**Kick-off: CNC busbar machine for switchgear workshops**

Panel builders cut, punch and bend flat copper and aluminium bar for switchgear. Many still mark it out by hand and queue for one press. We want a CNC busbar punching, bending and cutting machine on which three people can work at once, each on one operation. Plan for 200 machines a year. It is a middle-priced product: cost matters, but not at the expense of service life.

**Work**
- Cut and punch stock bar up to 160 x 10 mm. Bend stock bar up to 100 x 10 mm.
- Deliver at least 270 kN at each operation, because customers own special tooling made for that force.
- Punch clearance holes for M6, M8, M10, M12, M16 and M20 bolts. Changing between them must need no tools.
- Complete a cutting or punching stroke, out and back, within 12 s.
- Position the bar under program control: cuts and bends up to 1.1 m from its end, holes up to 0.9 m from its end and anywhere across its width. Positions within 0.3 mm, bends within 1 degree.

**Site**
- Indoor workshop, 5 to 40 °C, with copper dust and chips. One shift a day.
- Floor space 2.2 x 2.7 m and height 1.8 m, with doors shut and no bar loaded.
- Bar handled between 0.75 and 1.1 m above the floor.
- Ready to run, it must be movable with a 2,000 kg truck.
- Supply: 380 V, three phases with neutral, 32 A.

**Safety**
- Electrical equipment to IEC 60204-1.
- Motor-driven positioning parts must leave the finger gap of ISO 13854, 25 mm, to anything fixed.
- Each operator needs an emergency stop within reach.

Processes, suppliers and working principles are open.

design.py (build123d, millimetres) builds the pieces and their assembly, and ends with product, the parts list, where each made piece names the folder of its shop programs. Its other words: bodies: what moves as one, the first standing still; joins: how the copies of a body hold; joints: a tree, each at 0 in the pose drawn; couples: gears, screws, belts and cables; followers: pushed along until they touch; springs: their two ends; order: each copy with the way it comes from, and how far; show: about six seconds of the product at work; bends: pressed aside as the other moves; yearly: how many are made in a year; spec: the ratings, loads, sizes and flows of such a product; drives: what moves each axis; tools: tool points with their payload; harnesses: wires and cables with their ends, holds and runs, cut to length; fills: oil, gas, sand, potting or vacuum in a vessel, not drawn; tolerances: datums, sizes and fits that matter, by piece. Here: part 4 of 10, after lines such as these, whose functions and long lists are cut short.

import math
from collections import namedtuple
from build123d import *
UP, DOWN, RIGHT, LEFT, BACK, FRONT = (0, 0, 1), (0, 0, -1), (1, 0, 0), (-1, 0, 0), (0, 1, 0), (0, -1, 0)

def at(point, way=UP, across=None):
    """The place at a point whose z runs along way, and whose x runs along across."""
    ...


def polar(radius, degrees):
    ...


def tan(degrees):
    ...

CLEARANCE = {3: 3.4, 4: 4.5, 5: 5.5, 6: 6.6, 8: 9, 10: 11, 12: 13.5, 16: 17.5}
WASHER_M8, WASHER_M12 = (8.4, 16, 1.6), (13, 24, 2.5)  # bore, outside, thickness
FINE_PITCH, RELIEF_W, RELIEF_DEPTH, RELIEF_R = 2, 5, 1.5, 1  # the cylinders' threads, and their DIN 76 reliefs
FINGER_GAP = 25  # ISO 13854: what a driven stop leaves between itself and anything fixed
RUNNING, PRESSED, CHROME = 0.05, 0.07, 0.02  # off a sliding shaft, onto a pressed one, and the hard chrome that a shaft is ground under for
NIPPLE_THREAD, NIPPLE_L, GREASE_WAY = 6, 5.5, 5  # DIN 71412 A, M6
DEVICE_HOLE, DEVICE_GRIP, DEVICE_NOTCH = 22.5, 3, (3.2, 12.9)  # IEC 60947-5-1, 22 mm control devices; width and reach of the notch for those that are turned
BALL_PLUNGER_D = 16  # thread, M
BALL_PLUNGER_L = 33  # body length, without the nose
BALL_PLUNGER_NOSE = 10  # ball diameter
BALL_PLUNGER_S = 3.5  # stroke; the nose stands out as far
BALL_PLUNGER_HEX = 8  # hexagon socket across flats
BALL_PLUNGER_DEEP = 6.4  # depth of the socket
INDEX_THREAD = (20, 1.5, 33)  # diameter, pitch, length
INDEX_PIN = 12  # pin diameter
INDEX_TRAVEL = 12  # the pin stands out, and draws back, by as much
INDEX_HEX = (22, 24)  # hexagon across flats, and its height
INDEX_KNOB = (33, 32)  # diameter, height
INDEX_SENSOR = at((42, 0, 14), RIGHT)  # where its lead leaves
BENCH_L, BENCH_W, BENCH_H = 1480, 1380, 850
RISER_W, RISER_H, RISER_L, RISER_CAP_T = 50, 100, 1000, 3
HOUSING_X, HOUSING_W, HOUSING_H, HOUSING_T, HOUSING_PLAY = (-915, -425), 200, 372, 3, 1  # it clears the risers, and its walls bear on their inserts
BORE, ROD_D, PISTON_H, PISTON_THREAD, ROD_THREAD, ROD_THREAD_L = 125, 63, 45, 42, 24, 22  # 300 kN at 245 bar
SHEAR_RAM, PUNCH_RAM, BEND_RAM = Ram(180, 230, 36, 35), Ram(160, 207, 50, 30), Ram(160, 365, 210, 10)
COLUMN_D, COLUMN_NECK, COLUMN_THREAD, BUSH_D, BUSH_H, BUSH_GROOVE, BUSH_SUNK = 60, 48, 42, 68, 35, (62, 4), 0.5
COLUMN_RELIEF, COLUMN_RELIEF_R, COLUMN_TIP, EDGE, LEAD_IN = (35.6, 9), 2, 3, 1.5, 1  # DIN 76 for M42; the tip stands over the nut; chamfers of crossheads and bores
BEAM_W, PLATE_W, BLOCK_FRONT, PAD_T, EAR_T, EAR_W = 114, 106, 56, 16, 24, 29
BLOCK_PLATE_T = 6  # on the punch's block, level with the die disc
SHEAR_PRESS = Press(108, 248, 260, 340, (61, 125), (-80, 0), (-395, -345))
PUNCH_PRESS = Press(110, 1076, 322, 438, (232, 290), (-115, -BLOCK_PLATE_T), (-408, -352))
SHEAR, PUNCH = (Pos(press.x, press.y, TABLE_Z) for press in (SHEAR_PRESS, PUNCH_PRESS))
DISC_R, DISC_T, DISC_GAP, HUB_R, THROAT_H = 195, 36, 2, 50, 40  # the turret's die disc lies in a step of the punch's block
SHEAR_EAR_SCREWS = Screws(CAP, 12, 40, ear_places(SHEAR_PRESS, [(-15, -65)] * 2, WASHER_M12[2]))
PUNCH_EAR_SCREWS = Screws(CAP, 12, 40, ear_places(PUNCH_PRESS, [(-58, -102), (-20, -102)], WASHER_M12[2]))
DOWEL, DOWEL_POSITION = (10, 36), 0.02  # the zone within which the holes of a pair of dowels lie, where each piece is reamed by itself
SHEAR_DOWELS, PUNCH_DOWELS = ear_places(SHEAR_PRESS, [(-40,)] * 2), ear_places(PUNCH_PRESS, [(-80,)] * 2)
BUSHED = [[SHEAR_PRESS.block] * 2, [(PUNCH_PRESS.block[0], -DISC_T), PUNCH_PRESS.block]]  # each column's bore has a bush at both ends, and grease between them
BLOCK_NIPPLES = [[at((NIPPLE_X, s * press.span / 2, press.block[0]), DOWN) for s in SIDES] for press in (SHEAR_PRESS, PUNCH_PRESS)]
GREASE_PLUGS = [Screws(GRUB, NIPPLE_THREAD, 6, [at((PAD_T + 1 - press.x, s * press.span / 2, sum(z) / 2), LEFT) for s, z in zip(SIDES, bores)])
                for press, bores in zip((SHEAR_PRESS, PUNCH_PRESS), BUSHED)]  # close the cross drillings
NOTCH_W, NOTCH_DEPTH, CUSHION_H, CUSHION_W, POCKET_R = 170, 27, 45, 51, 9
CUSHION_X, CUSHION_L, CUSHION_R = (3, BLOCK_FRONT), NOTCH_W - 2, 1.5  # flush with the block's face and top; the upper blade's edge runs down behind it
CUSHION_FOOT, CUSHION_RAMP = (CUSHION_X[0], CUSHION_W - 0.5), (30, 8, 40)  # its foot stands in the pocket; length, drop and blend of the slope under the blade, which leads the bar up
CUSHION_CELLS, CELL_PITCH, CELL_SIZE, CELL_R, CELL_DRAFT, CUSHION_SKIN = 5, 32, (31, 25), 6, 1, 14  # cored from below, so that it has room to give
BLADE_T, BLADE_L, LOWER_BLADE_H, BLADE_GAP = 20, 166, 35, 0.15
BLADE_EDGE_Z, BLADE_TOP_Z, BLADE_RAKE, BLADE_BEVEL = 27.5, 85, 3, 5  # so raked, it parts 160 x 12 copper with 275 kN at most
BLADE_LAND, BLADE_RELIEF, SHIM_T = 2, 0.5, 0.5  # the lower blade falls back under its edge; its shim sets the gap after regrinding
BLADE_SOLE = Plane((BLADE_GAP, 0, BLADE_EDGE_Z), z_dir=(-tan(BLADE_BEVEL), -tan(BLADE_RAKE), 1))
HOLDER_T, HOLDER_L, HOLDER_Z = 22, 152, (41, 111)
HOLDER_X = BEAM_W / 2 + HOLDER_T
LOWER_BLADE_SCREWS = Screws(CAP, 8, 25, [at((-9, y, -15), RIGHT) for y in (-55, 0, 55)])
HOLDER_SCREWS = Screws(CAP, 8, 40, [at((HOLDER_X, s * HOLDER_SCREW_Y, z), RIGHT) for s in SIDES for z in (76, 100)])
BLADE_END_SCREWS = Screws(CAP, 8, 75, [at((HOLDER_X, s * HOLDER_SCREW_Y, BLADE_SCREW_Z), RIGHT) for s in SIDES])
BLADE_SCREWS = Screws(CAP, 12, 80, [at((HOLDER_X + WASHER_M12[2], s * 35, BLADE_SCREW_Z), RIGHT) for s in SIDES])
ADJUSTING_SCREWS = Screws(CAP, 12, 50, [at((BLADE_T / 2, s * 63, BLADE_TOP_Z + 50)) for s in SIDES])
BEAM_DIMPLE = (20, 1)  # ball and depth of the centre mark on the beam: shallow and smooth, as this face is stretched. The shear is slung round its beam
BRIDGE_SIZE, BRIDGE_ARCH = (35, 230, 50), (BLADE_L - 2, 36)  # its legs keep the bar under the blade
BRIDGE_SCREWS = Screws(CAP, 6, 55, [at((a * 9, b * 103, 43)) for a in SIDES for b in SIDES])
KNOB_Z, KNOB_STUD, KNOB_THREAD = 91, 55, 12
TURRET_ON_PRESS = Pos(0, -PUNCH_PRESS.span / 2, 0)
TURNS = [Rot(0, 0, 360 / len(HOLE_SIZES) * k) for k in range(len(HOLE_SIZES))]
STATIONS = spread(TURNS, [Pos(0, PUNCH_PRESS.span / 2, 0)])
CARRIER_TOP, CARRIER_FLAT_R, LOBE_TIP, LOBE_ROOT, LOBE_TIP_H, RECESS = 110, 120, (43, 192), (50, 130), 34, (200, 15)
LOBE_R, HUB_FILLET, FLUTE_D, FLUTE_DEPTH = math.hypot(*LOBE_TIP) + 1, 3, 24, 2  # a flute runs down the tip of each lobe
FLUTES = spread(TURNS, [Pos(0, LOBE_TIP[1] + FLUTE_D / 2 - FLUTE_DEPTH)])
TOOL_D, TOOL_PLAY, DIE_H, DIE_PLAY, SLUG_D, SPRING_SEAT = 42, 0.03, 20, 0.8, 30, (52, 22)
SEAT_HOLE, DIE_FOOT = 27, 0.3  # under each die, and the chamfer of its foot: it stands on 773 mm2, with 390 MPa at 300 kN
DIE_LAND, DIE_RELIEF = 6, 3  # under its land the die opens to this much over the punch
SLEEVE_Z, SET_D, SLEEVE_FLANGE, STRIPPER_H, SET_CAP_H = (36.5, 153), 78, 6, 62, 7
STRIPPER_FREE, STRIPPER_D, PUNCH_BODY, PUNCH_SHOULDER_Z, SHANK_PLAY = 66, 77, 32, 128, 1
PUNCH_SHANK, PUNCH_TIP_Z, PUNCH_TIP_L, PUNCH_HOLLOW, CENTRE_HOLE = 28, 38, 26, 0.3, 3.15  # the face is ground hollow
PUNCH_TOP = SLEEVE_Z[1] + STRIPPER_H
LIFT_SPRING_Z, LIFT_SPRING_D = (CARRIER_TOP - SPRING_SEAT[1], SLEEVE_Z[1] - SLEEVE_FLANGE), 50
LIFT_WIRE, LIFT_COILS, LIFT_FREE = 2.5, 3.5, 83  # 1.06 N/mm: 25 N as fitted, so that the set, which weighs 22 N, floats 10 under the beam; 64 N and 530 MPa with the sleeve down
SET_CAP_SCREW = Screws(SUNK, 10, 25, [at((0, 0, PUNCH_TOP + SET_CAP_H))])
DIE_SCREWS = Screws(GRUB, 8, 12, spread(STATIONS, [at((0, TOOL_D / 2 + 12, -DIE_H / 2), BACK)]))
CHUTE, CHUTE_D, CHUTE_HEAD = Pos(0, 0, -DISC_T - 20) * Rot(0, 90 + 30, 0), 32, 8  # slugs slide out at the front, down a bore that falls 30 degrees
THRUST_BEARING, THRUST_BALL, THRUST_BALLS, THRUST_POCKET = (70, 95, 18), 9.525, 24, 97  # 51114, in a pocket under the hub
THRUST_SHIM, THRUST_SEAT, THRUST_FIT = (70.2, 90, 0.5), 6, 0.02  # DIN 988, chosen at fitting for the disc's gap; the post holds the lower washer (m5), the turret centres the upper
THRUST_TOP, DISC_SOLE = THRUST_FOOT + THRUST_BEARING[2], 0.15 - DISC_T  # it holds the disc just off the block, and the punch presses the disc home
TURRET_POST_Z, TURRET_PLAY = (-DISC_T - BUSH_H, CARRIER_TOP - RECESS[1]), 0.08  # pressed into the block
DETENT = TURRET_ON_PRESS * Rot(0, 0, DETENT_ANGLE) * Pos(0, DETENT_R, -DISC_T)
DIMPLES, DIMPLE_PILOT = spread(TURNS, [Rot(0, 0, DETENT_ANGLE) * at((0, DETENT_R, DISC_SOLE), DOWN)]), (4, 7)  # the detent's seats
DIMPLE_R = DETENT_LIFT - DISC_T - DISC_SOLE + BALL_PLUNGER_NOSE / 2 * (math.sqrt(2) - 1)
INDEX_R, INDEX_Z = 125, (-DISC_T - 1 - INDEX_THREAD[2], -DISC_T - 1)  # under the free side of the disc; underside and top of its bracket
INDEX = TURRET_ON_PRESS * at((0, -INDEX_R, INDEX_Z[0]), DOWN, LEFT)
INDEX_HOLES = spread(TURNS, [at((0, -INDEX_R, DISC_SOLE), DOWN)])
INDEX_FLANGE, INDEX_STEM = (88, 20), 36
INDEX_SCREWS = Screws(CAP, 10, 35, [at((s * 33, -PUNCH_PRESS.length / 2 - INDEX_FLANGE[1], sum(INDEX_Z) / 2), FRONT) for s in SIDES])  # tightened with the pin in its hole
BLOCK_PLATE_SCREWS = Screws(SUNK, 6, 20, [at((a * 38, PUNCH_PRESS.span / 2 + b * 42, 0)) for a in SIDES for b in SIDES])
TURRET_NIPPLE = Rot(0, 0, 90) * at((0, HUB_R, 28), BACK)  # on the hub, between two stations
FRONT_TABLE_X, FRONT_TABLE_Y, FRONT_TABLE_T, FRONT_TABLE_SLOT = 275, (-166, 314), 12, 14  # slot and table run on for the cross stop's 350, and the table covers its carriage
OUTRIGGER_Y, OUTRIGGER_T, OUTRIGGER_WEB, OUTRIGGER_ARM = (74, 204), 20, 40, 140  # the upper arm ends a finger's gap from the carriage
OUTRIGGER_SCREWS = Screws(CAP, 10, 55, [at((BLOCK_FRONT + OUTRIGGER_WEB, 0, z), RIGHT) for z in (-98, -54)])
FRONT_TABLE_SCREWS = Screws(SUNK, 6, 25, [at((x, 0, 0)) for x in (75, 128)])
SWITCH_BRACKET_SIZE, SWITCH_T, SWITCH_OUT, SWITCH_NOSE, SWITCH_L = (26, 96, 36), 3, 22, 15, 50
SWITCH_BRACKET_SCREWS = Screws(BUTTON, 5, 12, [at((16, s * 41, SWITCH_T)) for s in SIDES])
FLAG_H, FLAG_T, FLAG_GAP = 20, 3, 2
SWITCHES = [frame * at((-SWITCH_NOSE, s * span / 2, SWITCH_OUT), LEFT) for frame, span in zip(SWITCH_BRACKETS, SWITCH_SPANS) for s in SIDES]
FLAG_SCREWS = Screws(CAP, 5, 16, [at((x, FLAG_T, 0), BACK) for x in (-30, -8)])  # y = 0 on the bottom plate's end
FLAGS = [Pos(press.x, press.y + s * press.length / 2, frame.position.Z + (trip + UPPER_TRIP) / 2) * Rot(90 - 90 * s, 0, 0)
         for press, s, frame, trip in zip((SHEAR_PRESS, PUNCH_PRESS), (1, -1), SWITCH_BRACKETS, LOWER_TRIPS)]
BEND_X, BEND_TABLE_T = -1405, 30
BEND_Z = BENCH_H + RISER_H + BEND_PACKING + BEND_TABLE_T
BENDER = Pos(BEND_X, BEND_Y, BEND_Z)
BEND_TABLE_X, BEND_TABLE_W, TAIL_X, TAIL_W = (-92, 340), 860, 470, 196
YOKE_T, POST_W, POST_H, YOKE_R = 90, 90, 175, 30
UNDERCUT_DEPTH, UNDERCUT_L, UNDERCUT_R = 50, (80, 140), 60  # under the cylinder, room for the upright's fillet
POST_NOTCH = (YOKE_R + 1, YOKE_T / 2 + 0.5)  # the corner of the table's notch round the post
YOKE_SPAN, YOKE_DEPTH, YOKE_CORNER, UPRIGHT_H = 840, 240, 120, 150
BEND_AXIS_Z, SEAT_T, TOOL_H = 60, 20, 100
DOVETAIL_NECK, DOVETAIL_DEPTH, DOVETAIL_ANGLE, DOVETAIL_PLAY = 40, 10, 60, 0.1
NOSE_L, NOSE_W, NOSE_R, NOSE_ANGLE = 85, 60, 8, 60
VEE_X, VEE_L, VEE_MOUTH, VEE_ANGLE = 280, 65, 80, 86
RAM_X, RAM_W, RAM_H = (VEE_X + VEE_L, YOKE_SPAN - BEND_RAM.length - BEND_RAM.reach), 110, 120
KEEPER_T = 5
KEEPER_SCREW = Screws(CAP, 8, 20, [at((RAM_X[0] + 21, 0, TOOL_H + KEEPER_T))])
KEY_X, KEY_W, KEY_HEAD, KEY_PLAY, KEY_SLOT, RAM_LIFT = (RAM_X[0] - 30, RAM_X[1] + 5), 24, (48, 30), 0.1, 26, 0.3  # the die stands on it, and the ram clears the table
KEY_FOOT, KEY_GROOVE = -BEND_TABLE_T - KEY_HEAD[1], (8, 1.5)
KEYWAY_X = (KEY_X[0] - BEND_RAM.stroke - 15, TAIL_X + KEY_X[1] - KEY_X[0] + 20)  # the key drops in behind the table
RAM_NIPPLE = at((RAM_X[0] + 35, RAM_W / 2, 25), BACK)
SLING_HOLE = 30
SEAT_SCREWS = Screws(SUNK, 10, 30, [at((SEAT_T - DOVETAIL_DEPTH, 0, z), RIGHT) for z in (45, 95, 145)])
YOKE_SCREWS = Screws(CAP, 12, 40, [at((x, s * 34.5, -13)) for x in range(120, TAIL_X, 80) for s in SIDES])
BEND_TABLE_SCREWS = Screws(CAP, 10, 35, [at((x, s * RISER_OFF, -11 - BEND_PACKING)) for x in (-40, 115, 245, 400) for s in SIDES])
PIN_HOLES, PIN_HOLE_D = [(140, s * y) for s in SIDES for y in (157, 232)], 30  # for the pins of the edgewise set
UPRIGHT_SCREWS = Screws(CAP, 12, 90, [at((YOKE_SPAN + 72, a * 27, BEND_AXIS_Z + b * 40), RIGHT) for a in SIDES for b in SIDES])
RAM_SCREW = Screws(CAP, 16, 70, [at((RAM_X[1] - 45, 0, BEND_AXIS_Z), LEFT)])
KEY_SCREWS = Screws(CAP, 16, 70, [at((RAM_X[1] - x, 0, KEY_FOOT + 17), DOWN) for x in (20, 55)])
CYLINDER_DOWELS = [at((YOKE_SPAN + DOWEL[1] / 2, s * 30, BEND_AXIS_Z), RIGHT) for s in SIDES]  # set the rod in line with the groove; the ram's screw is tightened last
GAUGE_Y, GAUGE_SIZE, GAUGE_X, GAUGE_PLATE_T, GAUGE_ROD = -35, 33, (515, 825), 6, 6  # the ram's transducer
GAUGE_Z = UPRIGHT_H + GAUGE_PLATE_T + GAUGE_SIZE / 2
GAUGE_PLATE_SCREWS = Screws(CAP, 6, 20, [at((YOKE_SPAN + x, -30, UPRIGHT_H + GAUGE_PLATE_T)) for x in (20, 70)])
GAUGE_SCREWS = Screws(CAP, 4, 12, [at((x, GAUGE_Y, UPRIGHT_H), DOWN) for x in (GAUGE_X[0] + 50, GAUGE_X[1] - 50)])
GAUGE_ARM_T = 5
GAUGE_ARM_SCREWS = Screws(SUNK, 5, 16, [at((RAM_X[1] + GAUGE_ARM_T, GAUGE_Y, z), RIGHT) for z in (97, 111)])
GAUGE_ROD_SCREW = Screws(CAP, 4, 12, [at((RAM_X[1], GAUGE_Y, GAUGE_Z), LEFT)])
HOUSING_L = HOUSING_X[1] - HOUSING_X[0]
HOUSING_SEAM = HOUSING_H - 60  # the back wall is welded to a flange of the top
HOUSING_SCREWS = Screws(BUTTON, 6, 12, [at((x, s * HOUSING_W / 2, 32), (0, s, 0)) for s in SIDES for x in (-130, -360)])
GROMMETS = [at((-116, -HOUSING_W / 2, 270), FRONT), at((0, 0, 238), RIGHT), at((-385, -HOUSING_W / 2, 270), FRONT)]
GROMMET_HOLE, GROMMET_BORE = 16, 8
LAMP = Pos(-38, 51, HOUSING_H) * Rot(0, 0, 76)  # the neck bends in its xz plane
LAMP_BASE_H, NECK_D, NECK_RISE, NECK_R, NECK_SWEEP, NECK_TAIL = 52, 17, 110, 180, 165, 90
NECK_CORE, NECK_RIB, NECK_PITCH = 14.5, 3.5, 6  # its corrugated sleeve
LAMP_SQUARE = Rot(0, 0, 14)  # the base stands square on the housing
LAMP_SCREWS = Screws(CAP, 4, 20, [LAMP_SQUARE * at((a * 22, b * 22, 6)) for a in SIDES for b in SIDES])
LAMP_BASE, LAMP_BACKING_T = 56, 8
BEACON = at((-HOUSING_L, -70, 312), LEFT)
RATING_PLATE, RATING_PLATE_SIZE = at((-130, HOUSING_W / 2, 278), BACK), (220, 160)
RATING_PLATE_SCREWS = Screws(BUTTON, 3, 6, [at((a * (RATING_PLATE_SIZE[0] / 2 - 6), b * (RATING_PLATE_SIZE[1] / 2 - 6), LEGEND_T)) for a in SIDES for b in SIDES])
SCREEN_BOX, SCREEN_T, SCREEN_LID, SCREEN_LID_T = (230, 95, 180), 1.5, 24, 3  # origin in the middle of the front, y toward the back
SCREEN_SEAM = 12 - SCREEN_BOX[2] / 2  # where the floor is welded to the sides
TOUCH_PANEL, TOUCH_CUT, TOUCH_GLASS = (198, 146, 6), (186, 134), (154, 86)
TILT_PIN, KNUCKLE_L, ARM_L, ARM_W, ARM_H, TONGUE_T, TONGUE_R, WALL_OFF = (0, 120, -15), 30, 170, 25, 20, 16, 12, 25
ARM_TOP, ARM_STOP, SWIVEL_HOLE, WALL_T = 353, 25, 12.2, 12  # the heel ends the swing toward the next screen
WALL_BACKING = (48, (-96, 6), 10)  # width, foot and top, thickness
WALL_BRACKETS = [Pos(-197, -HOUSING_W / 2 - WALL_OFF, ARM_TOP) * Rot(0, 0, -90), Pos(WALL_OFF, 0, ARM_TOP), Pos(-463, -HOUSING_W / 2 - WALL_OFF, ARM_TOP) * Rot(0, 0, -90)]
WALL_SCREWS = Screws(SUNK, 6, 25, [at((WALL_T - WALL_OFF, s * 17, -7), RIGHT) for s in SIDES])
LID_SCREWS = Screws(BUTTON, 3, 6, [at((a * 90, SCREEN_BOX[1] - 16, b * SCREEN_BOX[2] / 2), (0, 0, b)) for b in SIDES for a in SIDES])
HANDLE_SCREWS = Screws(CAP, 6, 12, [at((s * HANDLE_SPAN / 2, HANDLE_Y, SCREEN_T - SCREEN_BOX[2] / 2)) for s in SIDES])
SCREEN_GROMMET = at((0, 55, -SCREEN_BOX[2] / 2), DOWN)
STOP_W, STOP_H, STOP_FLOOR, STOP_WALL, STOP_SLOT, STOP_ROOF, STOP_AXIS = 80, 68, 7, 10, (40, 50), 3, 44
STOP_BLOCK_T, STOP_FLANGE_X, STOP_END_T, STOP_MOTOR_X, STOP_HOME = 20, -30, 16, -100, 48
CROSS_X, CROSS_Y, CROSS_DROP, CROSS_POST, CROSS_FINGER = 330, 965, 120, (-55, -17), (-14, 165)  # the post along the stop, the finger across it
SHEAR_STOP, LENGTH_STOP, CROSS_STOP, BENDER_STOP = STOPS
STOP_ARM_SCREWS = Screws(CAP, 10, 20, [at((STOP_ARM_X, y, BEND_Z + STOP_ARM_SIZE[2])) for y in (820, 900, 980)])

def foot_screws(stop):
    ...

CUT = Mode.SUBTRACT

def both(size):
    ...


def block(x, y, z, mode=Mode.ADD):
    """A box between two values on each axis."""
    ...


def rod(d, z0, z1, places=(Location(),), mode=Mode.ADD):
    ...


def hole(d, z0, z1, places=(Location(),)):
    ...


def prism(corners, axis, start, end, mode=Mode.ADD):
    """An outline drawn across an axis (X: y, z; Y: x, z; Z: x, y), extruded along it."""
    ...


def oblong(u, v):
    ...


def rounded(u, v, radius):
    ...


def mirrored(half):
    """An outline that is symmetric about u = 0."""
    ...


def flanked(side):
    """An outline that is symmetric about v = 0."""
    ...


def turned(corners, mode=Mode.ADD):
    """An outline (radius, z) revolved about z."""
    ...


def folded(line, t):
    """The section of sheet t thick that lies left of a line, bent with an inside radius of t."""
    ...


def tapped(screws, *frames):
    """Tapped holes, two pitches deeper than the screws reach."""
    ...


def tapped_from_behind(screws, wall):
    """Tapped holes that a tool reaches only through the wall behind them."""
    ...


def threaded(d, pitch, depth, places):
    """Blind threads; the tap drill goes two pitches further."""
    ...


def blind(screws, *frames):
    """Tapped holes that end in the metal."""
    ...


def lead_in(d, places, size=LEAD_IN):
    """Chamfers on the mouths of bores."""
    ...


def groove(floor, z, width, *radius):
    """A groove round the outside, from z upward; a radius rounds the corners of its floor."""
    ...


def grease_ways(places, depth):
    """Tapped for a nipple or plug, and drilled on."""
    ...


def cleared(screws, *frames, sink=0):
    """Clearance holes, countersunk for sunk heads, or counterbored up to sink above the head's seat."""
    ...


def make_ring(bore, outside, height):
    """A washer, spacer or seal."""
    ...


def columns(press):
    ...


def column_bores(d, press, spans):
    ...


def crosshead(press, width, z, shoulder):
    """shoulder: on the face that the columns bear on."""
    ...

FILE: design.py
def make_punch_beam():
    return crosshead(PUNCH_PRESS, BEAM_W, PUNCH_PRESS.beam, at((0, 0, PUNCH_PRESS.beam[0]), DOWN))


def blade_slot():
    return rounded((BLADE_GAP - 0.1, BLADE_GAP + BLADE_T), both(BLADE_L + 2 * POCKET_R), POCKET_R)


def make_shear_beam():
    with BuildPart() as beam:
        add(crosshead(SHEAR_PRESS, BEAM_W, SHEAR_PRESS.beam, at((0, 0, SHEAR_PRESS.beam[0]), DOWN)))
        prism(blade_slot(), "Z", SHEAR_PRESS.beam[0], BLADE_TOP_Z, CUT)
        blind(HOLDER_SCREWS)
        tapped(ADJUSTING_SCREWS)
        with Locations(at((0, 0, SHEAR_PRESS.beam[1] + BEAM_DIMPLE[0] / 2 - BEAM_DIMPLE[1]), BACK)):
            Sphere(BEAM_DIMPLE[0] / 2, mode=CUT)
    return beam.part


def block_plan(press):
    back, half = PAD_T - press.x, press.length / 2
    return flanked([(back, half + EAR_W), (back + EAR_T, half + EAR_W), (back + EAR_T, half), (BLOCK_FRONT, half, 2)])


def press_block(k, press, screws, dowels):
    """The fixed block of a press: ears for the pad, seats for the bushes, a thread for the rod. It is slung through the seats."""
    with BuildPart() as body:
        prism(block_plan(press), "Z", *press.block)
        column_bores(BUSH_D, press, BUSHED[k])
        threaded(ROD_THREAD, FINE_PITCH, ROD_THREAD_L + 3, [at((0, 0, press.block[0]), DOWN)])
        cleared(screws)
        hole(DOWEL[0], 0, -EAR_T, dowels)
        grease_ways(GREASE_PLUGS[k].places, press.x - PAD_T)
        for nipple, plug in zip(BLOCK_NIPPLES[k], GREASE_PLUGS[k].places):
            grease_ways([nipple], plug.position.Z - nipple.position.Z + 3)
    return body.part


def shear_pockets():
    """Outline and floor of the lower blade's seat and of the cushion's pocket."""
    return [(rounded((x, CUSHION_W), both(NOTCH_W), POCKET_R), -depth) for x, depth in ((-BLADE_T - SHIM_T, LOWER_BLADE_H), (0, CUSHION_H))]


def make_shear_block():
    with BuildPart() as body:
        add(press_block(0, SHEAR_PRESS, SHEAR_EAR_SCREWS, SHEAR_DOWELS))
        for corners, floor in shear_pockets():
            prism(corners, "Z", floor, 0, CUT)
        block((0, BLOCK_FRONT), both(NOTCH_W), (-NOTCH_DEPTH, 0), CUT)
        tapped_from_behind(LOWER_BLADE_SCREWS, SHEAR_PRESS.x)
    return body.part


def make_blade_shim():
    with BuildPart() as shim:
        prism(rounded(both(NOTCH_W - 2 * POCKET_R - 2), (1 - LOWER_BLADE_H, -0.5), 1), "X", -BLADE_T - SHIM_T, -BLADE_T)
        cleared(LOWER_BLADE_SCREWS)
    return shim.part


def make_lower_blade():
    half = NOTCH_W / 2 - 0.5
    with BuildPart() as blade:
        prism([(0, -half), (0, half), (POCKET_R - BLADE_T, half), (-BLADE_T, half - POCKET_R), (-BLADE_T, POCKET_R - half), (POCKET_R - BLADE_T, -half)], "Z", -LOWER_BLADE_H, 0)
        prism([(0, -BLADE_LAND), (0, -LOWER_BLADE_H), ((BLADE_LAND - LOWER_BLADE_H) * tan(BLADE_RELIEF), -LOWER_BLADE_H)], "Y", -half, half, CUT)
        cleared(LOWER_BLADE_SCREWS, sink=10)
    return blade.part


def make_upper_blade():
    with BuildPart() as blade:
        block((BLADE_GAP, BLADE_GAP + BLADE_T), both(BLADE_L), (0, BLADE_TOP_Z))
        split(bisect_by=BLADE_SOLE)
        tapped(BLADE_SCREWS)
        tapped(BLADE_END_SCREWS._replace(length=80))
    return blade.part


def make_blade_holder():
    (foot, top), beam = HOLDER_Z, SHEAR_PRESS.beam[0]
    with BuildPart() as holder:
        prism([(BLADE_GAP + BLADE_T, foot), (HOLDER_X, foot), (HOLDER_X, top), (BEAM_W / 2, top), (BEAM_W / 2, beam), (BLADE_GAP + BLADE_T, beam)], "Y", *both(HOLDER_L))
        for screws in (HOLDER_SCREWS, BLADE_END_SCREWS, BLADE_SCREWS):
            cleared(screws)
    return holder.part


def make_cushion():
    """One block of polyurethane, 70 Shore A. A 160 x 12 offcut squeezes it by 35 % on average, and by 44 % at the blade's low end, with about 15 kN."""
    (back, front), (ramp, drop, blend) = CUSHION_X, CUSHION_RAMP
    with BuildPart() as cushion:
        prism(rounded(CUSHION_X, both(CUSHION_L), CUSHION_R), "Z", -NOTCH_DEPTH, 0)
        prism(rounded(CUSHION_FOOT, both(CUSHION_L), POCKET_R), "Z", -CUSHION_H, -NOTCH_DEPTH)
        prism([(back, -drop), (back + ramp, 0, blend), (front, 0), (front, drop), (back, drop)], "Y", *both(CUSHION_L), CUT)
        with BuildSketch(Plane.XY.offset(-CUSHION_H)):
            with Locations((sum(CUSHION_FOOT) / 2, 0)), GridLocations(1, CELL_PITCH, 1, CUSHION_CELLS):
                RectangleRounded(*CELL_SIZE, CELL_R)
        extrude(amount=CUSHION_H - CUSHION_SKIN, taper=CELL_DRAFT, mode=CUT)
    return cushion.part


def make_bridge():
    (w, length, h), (span, rise) = BRIDGE_SIZE, BRIDGE_ARCH
    with BuildPart() as bridge:
        prism(mirrored([(span / 2, rise, 7), (span / 2, 0), (length / 2, 0), (length / 2, h)]), "X", *both(w))
        hole(KNOB_THREAD, rise, h)
        cleared(BRIDGE_SCREWS, sink=8)
    return bridge.part


def make_hold_down_knob():
    with BuildPart() as knob:  # DIN 6336, 63
        with BuildSketch(Plane.XY.offset(24)) as star:
            Circle(31.5)
            with PolarLocations(35, 7):
                Circle(9.5, mode=CUT)
            fillet(star.vertices(), 3)
        extrude(amount=16)
        turned([(0, 0), (13, 0), (14, 18), (22, 24), (22, 40), (0, 42)])
        turned([(0, -KNOB_STUD), (KNOB_THREAD / 2 - 1, -KNOB_STUD), (KNOB_THREAD / 2, 1 - KNOB_STUD), (KNOB_THREAD / 2, 0), (0, 0)])
    return knob.part

def make_punch_block():
    with BuildPart() as body:
        add(press_block(1, PUNCH_PRESS, PUNCH_EAR_SCREWS, PUNCH_DOWELS))
        hole(2 * (DISC_R + DISC_GAP), -DISC_T, 0, [TURRET_ON_PRESS])  # this floor backs the die disc under the punch
        block(both(2 * DISC_R), (-PUNCH_PRESS.length, 0), (-DISC_T, 0), CUT)
        hole(THRUST_BEARING[0], TURRET_POST_Z[0], 0, [TURRET_ON_PRESS])  # the post's seat
        hole(SLUG_D, CHUTE.position.Z, 0)
        hole(CHUTE_D, -CHUTE_HEAD, PUNCH_PRESS.x, [CHUTE])
        hole(BALL_PLUNGER_D, 0, -BALL_PLUNGER_L - 2, [DETENT])
        hole(CLEARANCE[BALL_PLUNGER_D], -BALL_PLUNGER_L - 2, PUNCH_PRESS.block[0], [DETENT])
        blind(OUTRIGGER_SCREWS, *[Pos(0, y) for y in OUTRIGGER_Y])
        blind(INDEX_SCREWS)
        blind(BLOCK_PLATE_SCREWS)
    return body.part


def make_block_plate():
    with BuildPart() as plate:
        prism(rounded((PAD_T - PUNCH_PRESS.x + 0.5, BLOCK_FRONT), (0, PUNCH_PRESS.length / 2), 2), "Z", -BLOCK_PLATE_T, 0)
        hole(2 * (DISC_R + DISC_GAP), -BLOCK_PLATE_T, 0, [TURRET_ON_PRESS])
        hole(COLUMN_D + 2, -BLOCK_PLATE_T, 0, columns(PUNCH_PRESS)[1:])
        cleared(BLOCK_PLATE_SCREWS)
    return plate.part


def make_thrust_washer():
    bore, outside, height = THRUST_BEARING
    with BuildPart() as washer:
        land = (height - 0.55 * THRUST_BALL) / 2
        turned([(bore / 2, 0, 1), (outside / 2, 0, 1), (outside / 2, land), (bore / 2, land)])
        with Locations((0, 0, height / 2 + 0.02 * THRUST_BALL - 0.02)):
            Torus((bore + outside) / 4, 0.52 * THRUST_BALL, mode=CUT)  # the balls' track
    return washer.part


def make_thrust_balls():
    r = sum(THRUST_BEARING[:2]) / 4
    with BuildPart() as balls:
        Cylinder(r + 0.58 * THRUST_BALL, 0.35 * THRUST_BALL)  # cage
        Cylinder(r - 0.58 * THRUST_BALL, THRUST_BEARING[2], mode=CUT)
        with PolarLocations(r, THRUST_BALLS):
            Sphere(THRUST_BALL / 2)
    return Pos(0, 0, THRUST_BEARING[2] / 2) * balls.part


def index_bracket_plan():
    face, (width, t), half = -PUNCH_PRESS.length / 2, INDEX_FLANGE, INDEX_STEM / 2
    return mirrored([(width / 2, face), (width / 2, face - t, 2), (half, face - t, 6.5), (half, INDEX.position.Y - half, 12)])


def make_index_bracket():
    with BuildPart() as bracket:
        prism(index_bracket_plan(), "Z", *INDEX_Z)
        hole(INDEX_THREAD[0], 0, -INDEX_THREAD[2], [INDEX])
        cleared(INDEX_SCREWS)
    return bracket.part


def make_index_body():
    d, _, length = INDEX_THREAD
    with BuildPart() as body:
        turned([(0, -length), (d / 2 - 1, -length), (d / 2, 1 - length), (d / 2, 0), (0, 0)])
        prism([polar(INDEX_HEX[0] / math.sqrt(3), 30 + 60 * k) for k in range(6)], "Z", 0, INDEX_HEX[1])
        rod(8, -INDEX_SENSOR.position.X, 0, [INDEX_SENSOR])  # it senses that the pin is right out
        hole(INDEX_PIN, -length, INDEX_HEX[1])
    return body.part


def make_index_pin():
    r, tip, foot, (d, h) = (INDEX_PIN - TOOL_PLAY) / 2, -INDEX_THREAD[2] - INDEX_TRAVEL, INDEX_HEX[1], INDEX_KNOB
    with BuildPart() as pin:  # its tapered tip draws the turret onto the station
        turned([(0, tip), (r - 1.5, tip), (r, tip + 4), (r, foot), (0.3 * d, foot), (0.3 * d, foot + 0.35 * h, 4), (d / 2, foot + 0.6 * h, 3), (d / 2, foot + h, 8), (0, foot + h)])
    return pin.part


def turret_star():
    lobe = mirrored([(*LOBE_ROOT, 25), (*LOBE_TIP, 3)])
    return [(*tuple((turn * Pos(x, y)).position)[:2], r) for turn in TURNS for x, y, r in lobe]


def turret_throat():
    return [(DISC_R, -EDGE), (DISC_R - EDGE, 0), (HUB_R, 0, HUB_FILLET), (HUB_R, THROAT_H, HUB_FILLET), (CARRIER_FLAT_R, THROAT_H)]


def turret_recess():
    floor, r = CARRIER_TOP - RECESS[1], RECESS[0] / 2
    return [(0, floor), (r, floor, 5), (r, CARRIER_TOP), (0, CARRIER_TOP)]


def turret_bore():
    """The thrust bearing's pocket and seat, and the bore that runs on the post."""
    r, seat, step, top = BUSH_D / 2, THRUST_BEARING[1] / 2 + RUNNING, THRUST_TOP - THRUST_SEAT, TURRET_POST_Z[1]
    return [(THRUST_POCKET / 2, DISC_SOLE), (THRUST_POCKET / 2, step - LEAD_IN), (seat, step), (seat, THRUST_TOP), (r + LEAD_IN, THRUST_TOP), (r, THRUST_TOP + LEAD_IN),
            (r, top - LEAD_IN), (r + LEAD_IN, top)]


def make_turret():
    """A sling goes round its hub."""
    with BuildPart() as turret:
        prism(turret_star(), "Z", THROAT_H, CARRIER_TOP)
        turned([(CARRIER_FLAT_R, THROAT_H), (LOBE_R, THROAT_H), (LOBE_R, CARRIER_TOP - LOBE_TIP_H)], CUT)
        hole(FLUTE_D, THROAT_H, CARRIER_TOP, FLUTES)
        turned([(0, DISC_SOLE), (DISC_R, DISC_SOLE), *turret_throat(), (CARRIER_FLAT_R, CARRIER_TOP), (0, CARRIER_TOP)])
        turned(turret_recess(), CUT)
        turned([(0, DISC_SOLE), *turret_bore(), (0, CARRIER_TOP)], CUT)
        hole(TOOL_D, -DIE_H, CARRIER_TOP, STATIONS)  # guide and die seat are one bore
        hole(SPRING_SEAT[0], CARRIER_TOP - SPRING_SEAT[1], CARRIER_TOP, STATIONS)
        hole(SEAT_HOLE, DISC_SOLE, 0, STATIONS)
        hole(DIE_SCREWS.d, 3, -DIE_SCREWS.length - 2, DIE_SCREWS.places)
        hole(DIMPLE_PILOT[0], 0, -DIMPLE_PILOT[1], DIMPLES)
        lead_in(DIMPLE_PILOT[0], DIMPLES, DIMPLE_R - DIMPLE_PILOT[0] / 2)
        hole(INDEX_PIN, 0, -INDEX_TRAVEL - 2, INDEX_HOLES)
        hole(NIPPLE_THREAD, 1, -HUB_R, [TURRET_NIPPLE])
    return turret.part


def make_die(size):
    r, mouth, relief = (TOOL_D - 0.02) / 2, (size + DIE_PLAY) / 2, (size + DIE_RELIEF) / 2
    with BuildPart() as die:
        turned([(relief, -DIE_H), (r - DIE_FOOT, -DIE_H), (r, DIE_FOOT - DIE_H), (r, -0.5), (r - 0.5, 0), (mouth, 0), (mouth, -DIE_LAND), (relief, -DIE_LAND - (relief - mouth) * tan(20))])
    return die.part


def make_punch(size):
    r, shank, neck, hollow = (PUNCH_BODY - TOOL_PLAY) / 2, PUNCH_SHANK / 2, PUNCH_TIP_Z + PUNCH_TIP_L, PUNCH_TIP_Z + PUNCH_HOLLOW
    with BuildPart() as punch:
        turned([(0, hollow), (CENTRE_HOLE / 2, hollow), (size / 2, PUNCH_TIP_Z), (size / 2, neck, 4), (r, neck + r - size / 2), (r, PUNCH_SHOULDER_Z - 0.5),
                (r - 0.5, PUNCH_SHOULDER_Z), (shank, PUNCH_SHOULDER_Z, 0.5), (shank, PUNCH_TOP - 1), (shank - 0.5, PUNCH_TOP), (0, PUNCH_TOP)])
        hole(CENTRE_HOLE, PUNCH_TIP_Z, PUNCH_TIP_Z + 2)
        blind(SET_CAP_SCREW)
    return punch.part


def make_guide_sleeve():
    (foot, top), r, bore, neck = SLEEVE_Z, (TOOL_D - TOOL_PLAY) / 2, PUNCH_BODY / 2, (PUNCH_SHANK + SHANK_PLAY) / 2
    with BuildPart() as sleeve:
        turned([(bore, foot), (r - 1, foot), (r, foot + 1), (r, top - SLEEVE_FLANGE, 0.8), (SET_D / 2 - 2, top - SLEEVE_FLANGE), (SET_D / 2, top - SLEEVE_FLANGE + 2),
                (SET_D / 2, top), (neck + 0.5, top), (neck, top - 0.5), (neck, PUNCH_SHOULDER_Z), (bore, PUNCH_SHOULDER_Z, 0.5)])
    return sleeve.part


def make_lift_spring():
    return make_ring(LIFT_SPRING_D - 2 * LIFT_WIRE, LIFT_SPRING_D, LIFT_SPRING_Z[1] - LIFT_SPRING_Z[0])


def make_stripper_spring():
    """Polyurethane of 90 Shore A, drawn at its free length."""
    with BuildPart() as spring:
        turned([(PUNCH_SHANK / 2, 0), (STRIPPER_D / 2, 0, 2), (STRIPPER_D / 2, STRIPPER_FREE, 2), (PUNCH_SHANK / 2, STRIPPER_FREE)])
    return spring.part


def make_punch_cap():
    with BuildPart() as cap:
        rod(SET_D, PUNCH_TOP, PUNCH_TOP + SET_CAP_H)
        chamfer(cap.edges().sort_by(Axis.Z)[-1], 1.5)
        cleared(SET_CAP_SCREW)
    return cap.part


def make_ball_plunger_body():
    r = BALL_PLUNGER_NOSE / 2
    lip = 0.12 * r
    mouth = math.sqrt(r * r - max(0, r - BALL_PLUNGER_S - lip) ** 2) + 0.02
    with BuildPart() as body:
        with Locations((0, 0, -BALL_PLUNGER_L / 2)):
            Cylinder(BALL_PLUNGER_D / 2, BALL_PLUNGER_L)
        chamfer(body.edges().filter_by(GeomType.CIRCLE), 0.08 * BALL_PLUNGER_D)
        with Locations((0, 0, -lip / 2)):
            Cylinder(mouth, lip, mode=CUT)  # rolled in, keeps the ball
        with Locations((0, 0, -lip - 0.3 * BALL_PLUNGER_L)):
            Cylinder(r + 0.05, 0.6 * BALL_PLUNGER_L, mode=CUT)  # room for the spring
        with BuildSketch(Plane.XY.offset(-BALL_PLUNGER_L)):
            RegularPolygon(BALL_PLUNGER_HEX / 2, 6, major_radius=False)
        extrude(amount=BALL_PLUNGER_DEEP, mode=CUT)
    return body.part


def make_ball_plunger_ball():
    with BuildPart() as ball:
        with Locations((0, 0, BALL_PLUNGER_S - BALL_PLUNGER_NOSE / 2)):
            Sphere(BALL_PLUNGER_NOSE / 2)
    return ball.part


def make_outrigger():
    web, floor, reach = BLOCK_FRONT + OUTRIGGER_WEB, -CROSS_DROP, CROSS_X + STOP_W / 2 - PUNCH_PRESS.x
    with BuildPart() as outrigger:  # carries the front table and the cross stop
        prism([(BLOCK_FRONT, floor - 22), (web, floor - 22), (reach, floor - 14), (reach, floor), (web, floor, 8), (web, -DISC_T, 8), (OUTRIGGER_ARM, -DISC_T),
               (OUTRIGGER_ARM, -FRONT_TABLE_T), (BLOCK_FRONT, -FRONT_TABLE_T)], "Y", *both(OUTRIGGER_T))
        cleared(OUTRIGGER_SCREWS)
        blind(FRONT_TABLE_SCREWS)
        tapped(foot_screws(CROSS_STOP)._replace(length=30), (PUNCH * Pos(0, OUTRIGGER_Y[0])).inverse() * CROSS_STOP.place)
    return outrigger.part


def make_front_table():
    home = (PUNCH.inverse() * CROSS_STOP.place * Pos(STOP_HOME, 0)).position
    slot = (home.Y + CROSS_POST[0] - FINGER_GAP, home.Y + CROSS_POST[1] + CROSS_STOP.travel + FINGER_GAP)
    with BuildPart() as table:
        prism(rounded((BLOCK_FRONT + 0.5, FRONT_TABLE_X), FRONT_TABLE_Y, 3), "Z", -FRONT_TABLE_T, 0)
        hole(2 * (DISC_R + DISC_GAP), -FRONT_TABLE_T, 0, [TURRET_ON_PRESS])
        prism(rounded([home.X + x for x in both(FRONT_TABLE_SLOT)], slot, 3), "Z", -FRONT_TABLE_T, 0, CUT)  # the stop's post runs here
        cleared(FRONT_TABLE_SCREWS, *[Pos(0, y) for y in OUTRIGGER_Y])
    return table.part


def make_switch_bracket():
    w, length, h = SWITCH_BRACKET_SIZE
    with BuildPart() as bracket:
        prism(folded([(0, h), (0, 0), (w, 0)], SWITCH_T), "Y", *both(length))
        with BuildSketch(Plane.YZ):
            with Locations((0, SWITCH_OUT)):
                SlotOverall(length - 10, 12.4)
        extrude(amount=SWITCH_T, mode=CUT)
        cleared(SWITCH_BRACKET_SCREWS)
    return bracket.part


def make_stroke_switch():
    with BuildPart() as switch:
        rod(12, -42, 0)
        rod(10, -SWITCH_L, -42)
    return switch.part


def make_flag(k):
    face = (FLAGS[k].inverse() * SWITCHES[2 * k]).position
    with BuildPart() as flag:
        prism(folded([(face.X - FLAG_T / 2, face.Y - FLAG_GAP), (face.X - FLAG_T / 2, 0), (2, 0)], FLAG_T), "Z", *both(FLAG_H))
        cleared(FLAG_SCREWS)
    return flag.part


# ================================================================ bender
def dovetail(face, way, play=0):
    """The outline of a dovetail that starts at x = face and widens along way."""
    neck, depth = DOVETAIL_NECK / 2 - play, DOVETAIL_DEPTH - 2 * play
    root = neck + depth / tan(DOVETAIL_ANGLE)
    return [(face, neck), (face + way * depth, root), (face + way * depth, -root), (face, -neck)]


def yoke_outline():
    throat, end = -BEND_TABLE_T, YOKE_SPAN + POST_W
    keel, floor = throat - YOKE_DEPTH, throat - UNDERCUT_DEPTH
    return [(-POST_W, POST_H, 8), (-POST_W, keel + YOKE_CORNER), (YOKE_CORNER - POST_W, keel), (end - YOKE_CORNER, keel), (end, keel + YOKE_CORNER), (end, UPRIGHT_H),
            (YOKE_SPAN, UPRIGHT_H), (YOKE_SPAN, floor, UNDERCUT_R), (YOKE_SPAN - UNDERCUT_L[0], floor, YOKE_R), (YOKE_SPAN - UNDERCUT_L[1], throat), (0, throat, YOKE_R), (0, POST_H)]


def make_bender_frame():
    """306 kN, 90 over the throat: 375 MPa in the fillets of post and upright, 113 in the keel; the steel yields at 650."""
    with BuildPart() as frame:
        prism(yoke_outline(), "Y", *both(YOKE_T))
        prism(keyway(KEY_HEAD[0]), "Z", KEY_FOOT, 0, CUT)
        hole(DOWEL[0], 0, -DOWEL[1], CYLINDER_DOWELS)
        hole(CLEARANCE[DOWEL[0]], 0, POST_W, CYLINDER_DOWELS)
        blind(YOKE_SCREWS)
        blind(GAUGE_PLATE_SCREWS)
        tapped_from_behind(SEAT_SCREWS, POST_W)
        cleared(UPRIGHT_SCREWS, sink=POST_W)
        hole(SLING_HOLE, *both(YOKE_T), [at((x, 0, -BEND_TABLE_T - YOKE_DEPTH / 2), BACK) for x in (150, YOKE_SPAN - 150)])
    return frame.part


def keyway(width):
    return rounded(KEYWAY_X, both(width), 12)


def bending_table_plan():
    (left, right), half = BEND_TABLE_X, BEND_TABLE_W / 2
    return flanked([POST_NOTCH, (left, POST_NOTCH[1]), (left, half, 12), (right, half, 12), (right, TAIL_W / 2, 10), (TAIL_X, TAIL_W / 2)])


def make_bending_table():
    """It is slung by the pin holes."""
    with BuildPart() as table:
        prism(bending_table_plan(), "Z", -BEND_TABLE_T, 0)
        prism(keyway(KEY_SLOT), "Z", -BEND_TABLE_T, 0, CUT)
        hole(PIN_HOLE_D, -BEND_TABLE_T, 0, [Pos(x, y) for x, y in PIN_HOLES])
        cleared(YOKE_SCREWS, sink=BEND_TABLE_T)
        cleared(BEND_TABLE_SCREWS, sink=BEND_TABLE_T)
        blind(STOP_ARM_SCREWS, BENDER.inverse())
    return table.part


def make_tool_seat():
    with BuildPart() as seat:
        block((0, SEAT_T), both(YOKE_T), (0, POST_H - 10))
        prism(dovetail(SEAT_T, -1), "Z", 0, POST_H, CUT)
        cleared(SEAT_SCREWS)
    return seat.part


def make_bending_nose():
    apex = SEAT_T + NOSE_L - NOSE_R + NOSE_R / math.sin(math.radians(NOSE_ANGLE / 2))
    shoulder = apex - NOSE_W / 2 / tan(NOSE_ANGLE / 2)
    with BuildPart() as nose:
        prism([(SEAT_T, -NOSE_W / 2), (shoulder, -NOSE_W / 2), (apex, 0, NOSE_R), (shoulder, NOSE_W / 2), (SEAT_T, NOSE_W / 2), *dovetail(SEAT_T, -1, DOVETAIL_PLAY)], "Z", 0, TOOL_H)
    return nose.part


def make_vee_die():
    back, half = RAM_X[0], RAM_W / 2
    with BuildPart() as die:
        prism([(back, -half), (VEE_X, -half, 2), (VEE_X, -VEE_MOUTH / 2, 8), (VEE_X + VEE_MOUTH / 2 / tan(VEE_ANGLE / 2), 0, 9), (VEE_X, VEE_MOUTH / 2, 8), (VEE_X, half, 2), (back, half),
               *dovetail(back, 1, DOVETAIL_PLAY)], "Z", RAM_LIFT, TOOL_H)
    return die.part


def make_ram_block():
    with BuildPart() as ram:
        prism([(RAM_X[0], RAM_LIFT), (RAM_X[1], RAM_LIFT), (RAM_X[1], RAM_H), (RAM_X[0] + 70, RAM_H), (RAM_X[0] + 35, TOOL_H, 12), (RAM_X[0], TOOL_H)], "Y", *both(RAM_W))
        prism(dovetail(RAM_X[0], 1), "Z", 0, RAM_H, CUT)
        cleared(RAM_SCREW, sink=RAM_X[1] - RAM_X[0])
        for screws in (KEY_SCREWS, KEEPER_SCREW, GAUGE_ARM_SCREWS):
            blind(screws)
        grease_ways([RAM_NIPPLE], RAM_W / 2)
        hole(KEY_GROOVE[0], 0, RAM_NIPPLE.position.Z + 4, [Pos(RAM_NIPPLE.position.X, 0)])
    return ram.part


def make_die_keeper():
    with BuildPart() as keeper:  # swings aside to change the die
        prism(rounded((RAM_X[0] - 6, RAM_X[0] + 31), both(20), 5), "Z", TOOL_H, TOOL_H + KEEPER_T)
        cleared(KEEPER_SCREW)
    return keeper.part


def key_groove():
    """Across the sole: leads the grease to both flanks and the shoulders."""
    return oblong([RAM_NIPPLE.position.X + x for x in both(KEY_GROOVE[0])], both(2 * KEY_HEAD[0]))


def make_ram_key():
    head, shoulder, sole = (KEY_HEAD[0] - KEY_PLAY) / 2, -BEND_TABLE_T - KEY_PLAY / 2, KEY_FOOT + KEY_PLAY / 2
    with BuildPart() as key:
        prism(mirrored([(head, sole), (head, shoulder), (KEY_W / 2, shoulder), (KEY_W / 2, RAM_LIFT)]), "X", *KEY_X)
        prism(key_groove(), "Z", KEY_FOOT, KEY_FOOT + KEY_GROOVE[1], CUT)
        hole(KEY_GROOVE[0], KEY_FOOT, RAM_LIFT, [Pos(RAM_NIPPLE.position.X, 0)])
        cleared(KEY_SCREWS, sink=KEY_HEAD[1])
    return key.part


def make_transducer_plate():
    with BuildPart() as plate:
        block((GAUGE_X[0] + 30, YOKE_SPAN + POST_W), (GAUGE_Y - 18, GAUGE_Y + 18), (UPRIGHT_H, UPRIGHT_H + GAUGE_PLATE_T))
        cleared(GAUGE_PLATE_SCREWS)
        cleared(GAUGE_SCREWS)
    return plate.part


def make_transducer_body():
    with BuildPart() as body:
        half = GAUGE_SIZE / 2
        prism(rounded((GAUGE_Y - half, GAUGE_Y + half), (GAUGE_Z - half, GAUGE_Z + half), 3), "X", *GAUGE_X)
        hole(GAUGE_ROD + 0.1, GAUGE_X[0], GAUGE_X[1] - 10, [at((0, GAUGE_Y, GAUGE_Z), RIGHT)])
        tapped(GAUGE_SCREWS)
    return body.part


def make_transducer_rod():
    with BuildPart() as part:
        rod(GAUGE_ROD, RAM_X[1] + GAUGE_ARM_T, GAUGE_X[1] - 30, [at((0, GAUGE_Y, GAUGE_Z), RIGHT)])
        tapped(GAUGE_ROD_SCREW)
    return part.part


def make_transducer_arm():
    with BuildPart() as arm:
        prism(rounded((GAUGE_Y - 10, GAUGE_Y + 10), (88, GAUGE_Z + 8), 3), "X", RAM_X[1], RAM_X[1] + GAUGE_ARM_T)
        cleared(GAUGE_ARM_SCREWS)
        cleared(GAUGE_ROD_SCREW)
    return arm.part


# ================================================================ housing, lamps and screens
def make_bender_housing():
    half = HOUSING_W / 2
    with BuildPart() as housing:
        prism(folded([(half, HOUSING_SEAM), (half, HOUSING_H), (-half, HOUSING_H), (-half, 0)], HOUSING_T), "X", HOUSING_T - HOUSING_L, -HOUSING_T)
        cleared(HOUSING_SCREWS)
        cleared(WALL_SCREWS, *WALL_BRACKETS[::2])
        cleared(LAMP_SCREWS, LAMP)
        tapped(RATING_PLATE_SCREWS, RATING_PLATE)
        hole(GROMMET_HOLE, 0, -HOUSING_T, [*GROMMETS[::2], LAMP])
    return housing.part


def make_housing_back():
    with BuildPart() as back:
        block((HOUSING_T - HOUSING_L, -HOUSING_T), (HOUSING_W / 2 - HOUSING_T, HOUSING_W / 2), (0, HOUSING_SEAM))
        cleared(HOUSING_SCREWS)
        tapped(RATING_PLATE_SCREWS, RATING_PLATE)
    return back.part


def make_housing_end():
    with BuildPart() as end:
        prism(mirrored([(HOUSING_W / 2, 0), (HOUSING_W / 2, HOUSING_H, 2 * HOUSING_T)]), "X", -HOUSING_T, 0)
        cleared(WALL_SCREWS, WALL_BRACKETS[1])
        hole(GROMMET_HOLE, 0, -HOUSING_T, GROMMETS[1:2])
    return end.part


def make_housing_front():
    axis, r, x = BEND_Z + BEND_AXIS_Z - BENCH_H, BEND_RAM.outside / 2 + 2, (-HOUSING_L, HOUSING_T - HOUSING_L)
    with BuildPart() as front:
        prism(mirrored([(HOUSING_W / 2, RISER_H + 1), (HOUSING_W / 2, HOUSING_H, 2 * HOUSING_T)]), "X", *x)
        hole(2 * r, *x, [at((0, 0, axis), RIGHT)])
        block(x, (-r, r), (0, axis), CUT)
        prism(rounded((GAUGE_Y - 6, GAUGE_Y + 6), (axis, BEND_Z + GAUGE_Z + 6 - BENCH_H), 5), "X", *x, CUT)
        hole(DEVICE_HOLE, 0, -HOUSING_T, [BEACON])
    return front.part


def make_warning_lamp():
    with BuildPart() as lamp:
        turned([(0, -14), (11, -14), (11, 0), (22, 0), (22, 70), (20, 71), (20, 76), (22, 77), (22, 125, 12), (0, 125)])
    return lamp.part


def neck_end():
    """Where the gooseneck ends, z pointing on into the lamp's head."""
    return Pos(NECK_R, 0, LAMP_BASE_H + NECK_RISE) * Rot(0, NECK_SWEEP, 0) * Pos(-NECK_R, 0, NECK_TAIL)


def make_lamp_base():
    with BuildPart() as base:
        with BuildSketch():
            RectangleRounded(LAMP_BASE, LAMP_BASE, 6, rotation=LAMP_SQUARE.orientation.Z)
        extrude(amount=6)
        turned([(0, 6), (25, 6), (24, 44, 14), (11, 46), (11, LAMP_BASE_H), (0, LAMP_BASE_H)])
        cleared(LAMP_SCREWS)
    return base.part


def make_lamp_neck():
    bend, turns = LAMP_BASE_H + NECK_RISE, round(math.radians(NECK_SWEEP) * NECK_R / NECK_PITCH)
    ribs = [*[Pos(0, 0, bend - (k + 0.5) * NECK_PITCH) for k in range(NECK_RISE // NECK_PITCH)],
            *[Pos(NECK_R, 0, bend) * Rot(0, (k + 0.5) * NECK_SWEEP / turns, 0) * Pos(-NECK_R, 0, 0) for k in range(turns)],
            *[neck_end() * Pos(0, 0, -(k + 0.5) * NECK_PITCH) for k in range(NECK_TAIL // NECK_PITCH)]]
    with BuildPart() as neck:
        rod(NECK_CORE, LAMP_BASE_H, bend)
        with BuildSketch(Plane.XY.offset(bend)):
            Circle(NECK_CORE / 2)
        revolve(axis=Axis((NECK_R, 0, bend), BACK), revolution_arc=NECK_SWEEP)
        rod(NECK_CORE, -NECK_TAIL, 0, [neck_end()])
        rod(NECK_D, *both(NECK_RIB), ribs)
    return neck.part


def make_lamp_head():
    with BuildPart() as head:
        turned([(0, 0), (14, 0), (24, 10, 6), (24, 36), (29, 44), (29, 92), (26, 92), (26, 86), (0, 86)])
        for d, z in ((46, 34), (56, 82)):
            groove(d, z, 1)  # seams of the shade and of its bezel
    return head.part


def make_lamp_backing():
    with BuildPart() as backing:
        prism(rounded(both(LAMP_BASE), both(LAMP_BASE), 3), "Z", -HOUSING_T - LAMP_BACKING_T, -HOUSING_T)
        hole(GROMMET_HOLE + 4, -HOUSING_T - LAMP_BACKING_T, 0)
        tapped(LAMP_SCREWS, LAMP_SQUARE.inverse())
    return backing.part


def make_wall_backing():
    """Welded behind the housing's wall; it takes the bracket's screws and spreads their moment."""
    (w, z, t), wall = WALL_BACKING, -WALL_OFF - HOUSING_T
    with BuildPart() as backing:
        prism(rounded(both(w), z, 3), "X", wall - t, wall)
        tapped(WALL_SCREWS)
    return backing.part


def make_wall_bracket():
    """250 N on the screen's handle makes 90 N m here: 84 MPa in the tongue, 113 in the plate, 510 in the bolt of class 12.9."""
    tongue = WASHER_M12[2]
    with BuildPart() as bracket:
        prism(rounded(both(50), (-24, tongue + TONGUE_T), 2), "X", -WALL_OFF, WALL_T - WALL_OFF)
        prism(flanked([(-WALL_OFF, -ARM_W / 2), (ARM_W / 2, -ARM_W / 2, TONGUE_R)]), "Z", tongue, tongue + TONGUE_T)
        hole(SWIVEL_HOLE, 0, tongue + TONGUE_T)
        cleared(WALL_SCREWS)
    return bracket.part


def make_screen_arm():
    with BuildPart() as arm:
        with BuildSketch():
            with Locations((ARM_L / 2, 0)):
                SlotCenterToCenter(ARM_L, ARM_W)
        extrude(amount=-ARM_H)
        heel = ARM_W / 2 * tan(ARM_STOP) - (WALL_OFF - WALL_T) / math.cos(math.radians(ARM_STOP))
        prism([(0, 0), (0, -ARM_W / 2), (heel, -ARM_W / 2), polar(ARM_W / 2 - 0.1, 180 + ARM_STOP)], "Z", -ARM_H, 0)
        hole(SWIVEL_HOLE, -ARM_H, 0, [Pos(0, 0), Pos(ARM_L, 0)])
    return arm.part


def make_knuckle():
    with BuildPart() as knuckle:
        half = ARM_W / 2
        prism([(half, -half), (half, half), (-KNUCKLE_L - half, half, 12), (-KNUCKLE_L - half, -half, 12)], "X", -half, half)
        hole(SWIVEL_HOLE, -half, half, [Location(), at((0, -KNUCKLE_L, 0), RIGHT)])
    return knuckle.part

def screen_shell(side):
    """The top (1) or the floor (-1) of the box, with the sides as far as the seam."""
    w, depth, h = SCREEN_BOX
    with BuildPart() as shell:
        prism(folded(mirrored([(side * w / 2, SCREEN_SEAM), (side * w / 2, side * h / 2)]), SCREEN_T), "Y", SCREEN_T, depth)
        cleared(LID_SCREWS)
    return shell.part


def make_screen_box():
    return screen_shell(1)


def make_screen_floor():
    with BuildPart() as floor:
        add(screen_shell(-1))
        cleared(HANDLE_SCREWS)
        hole(GROMMET_HOLE, 0, -SCREEN_T, [SCREEN_GROMMET])
    return floor.part


def make_screen_front():
    with BuildPart() as front:
        prism(rounded(both(SCREEN_BOX[0]), both(SCREEN_BOX[2]), 2 * SCREEN_T), "Y", 0, SCREEN_T)
        block(both(TOUCH_CUT[0]), (0, SCREEN_T), both(TOUCH_CUT[1]), CUT)
    return front.part


def make_screen_lid():
    w, depth, h = SCREEN_BOX
    half = h / 2 - SCREEN_T
    with BuildPart() as lid:
        prism(folded([(depth - SCREEN_LID, -half), (depth, -half), (depth, half), (depth - SCREEN_LID, half)], SCREEN_LID_T), "X", *both(w - 4 * SCREEN_T))
        tapped(LID_SCREWS)
    return lid.part
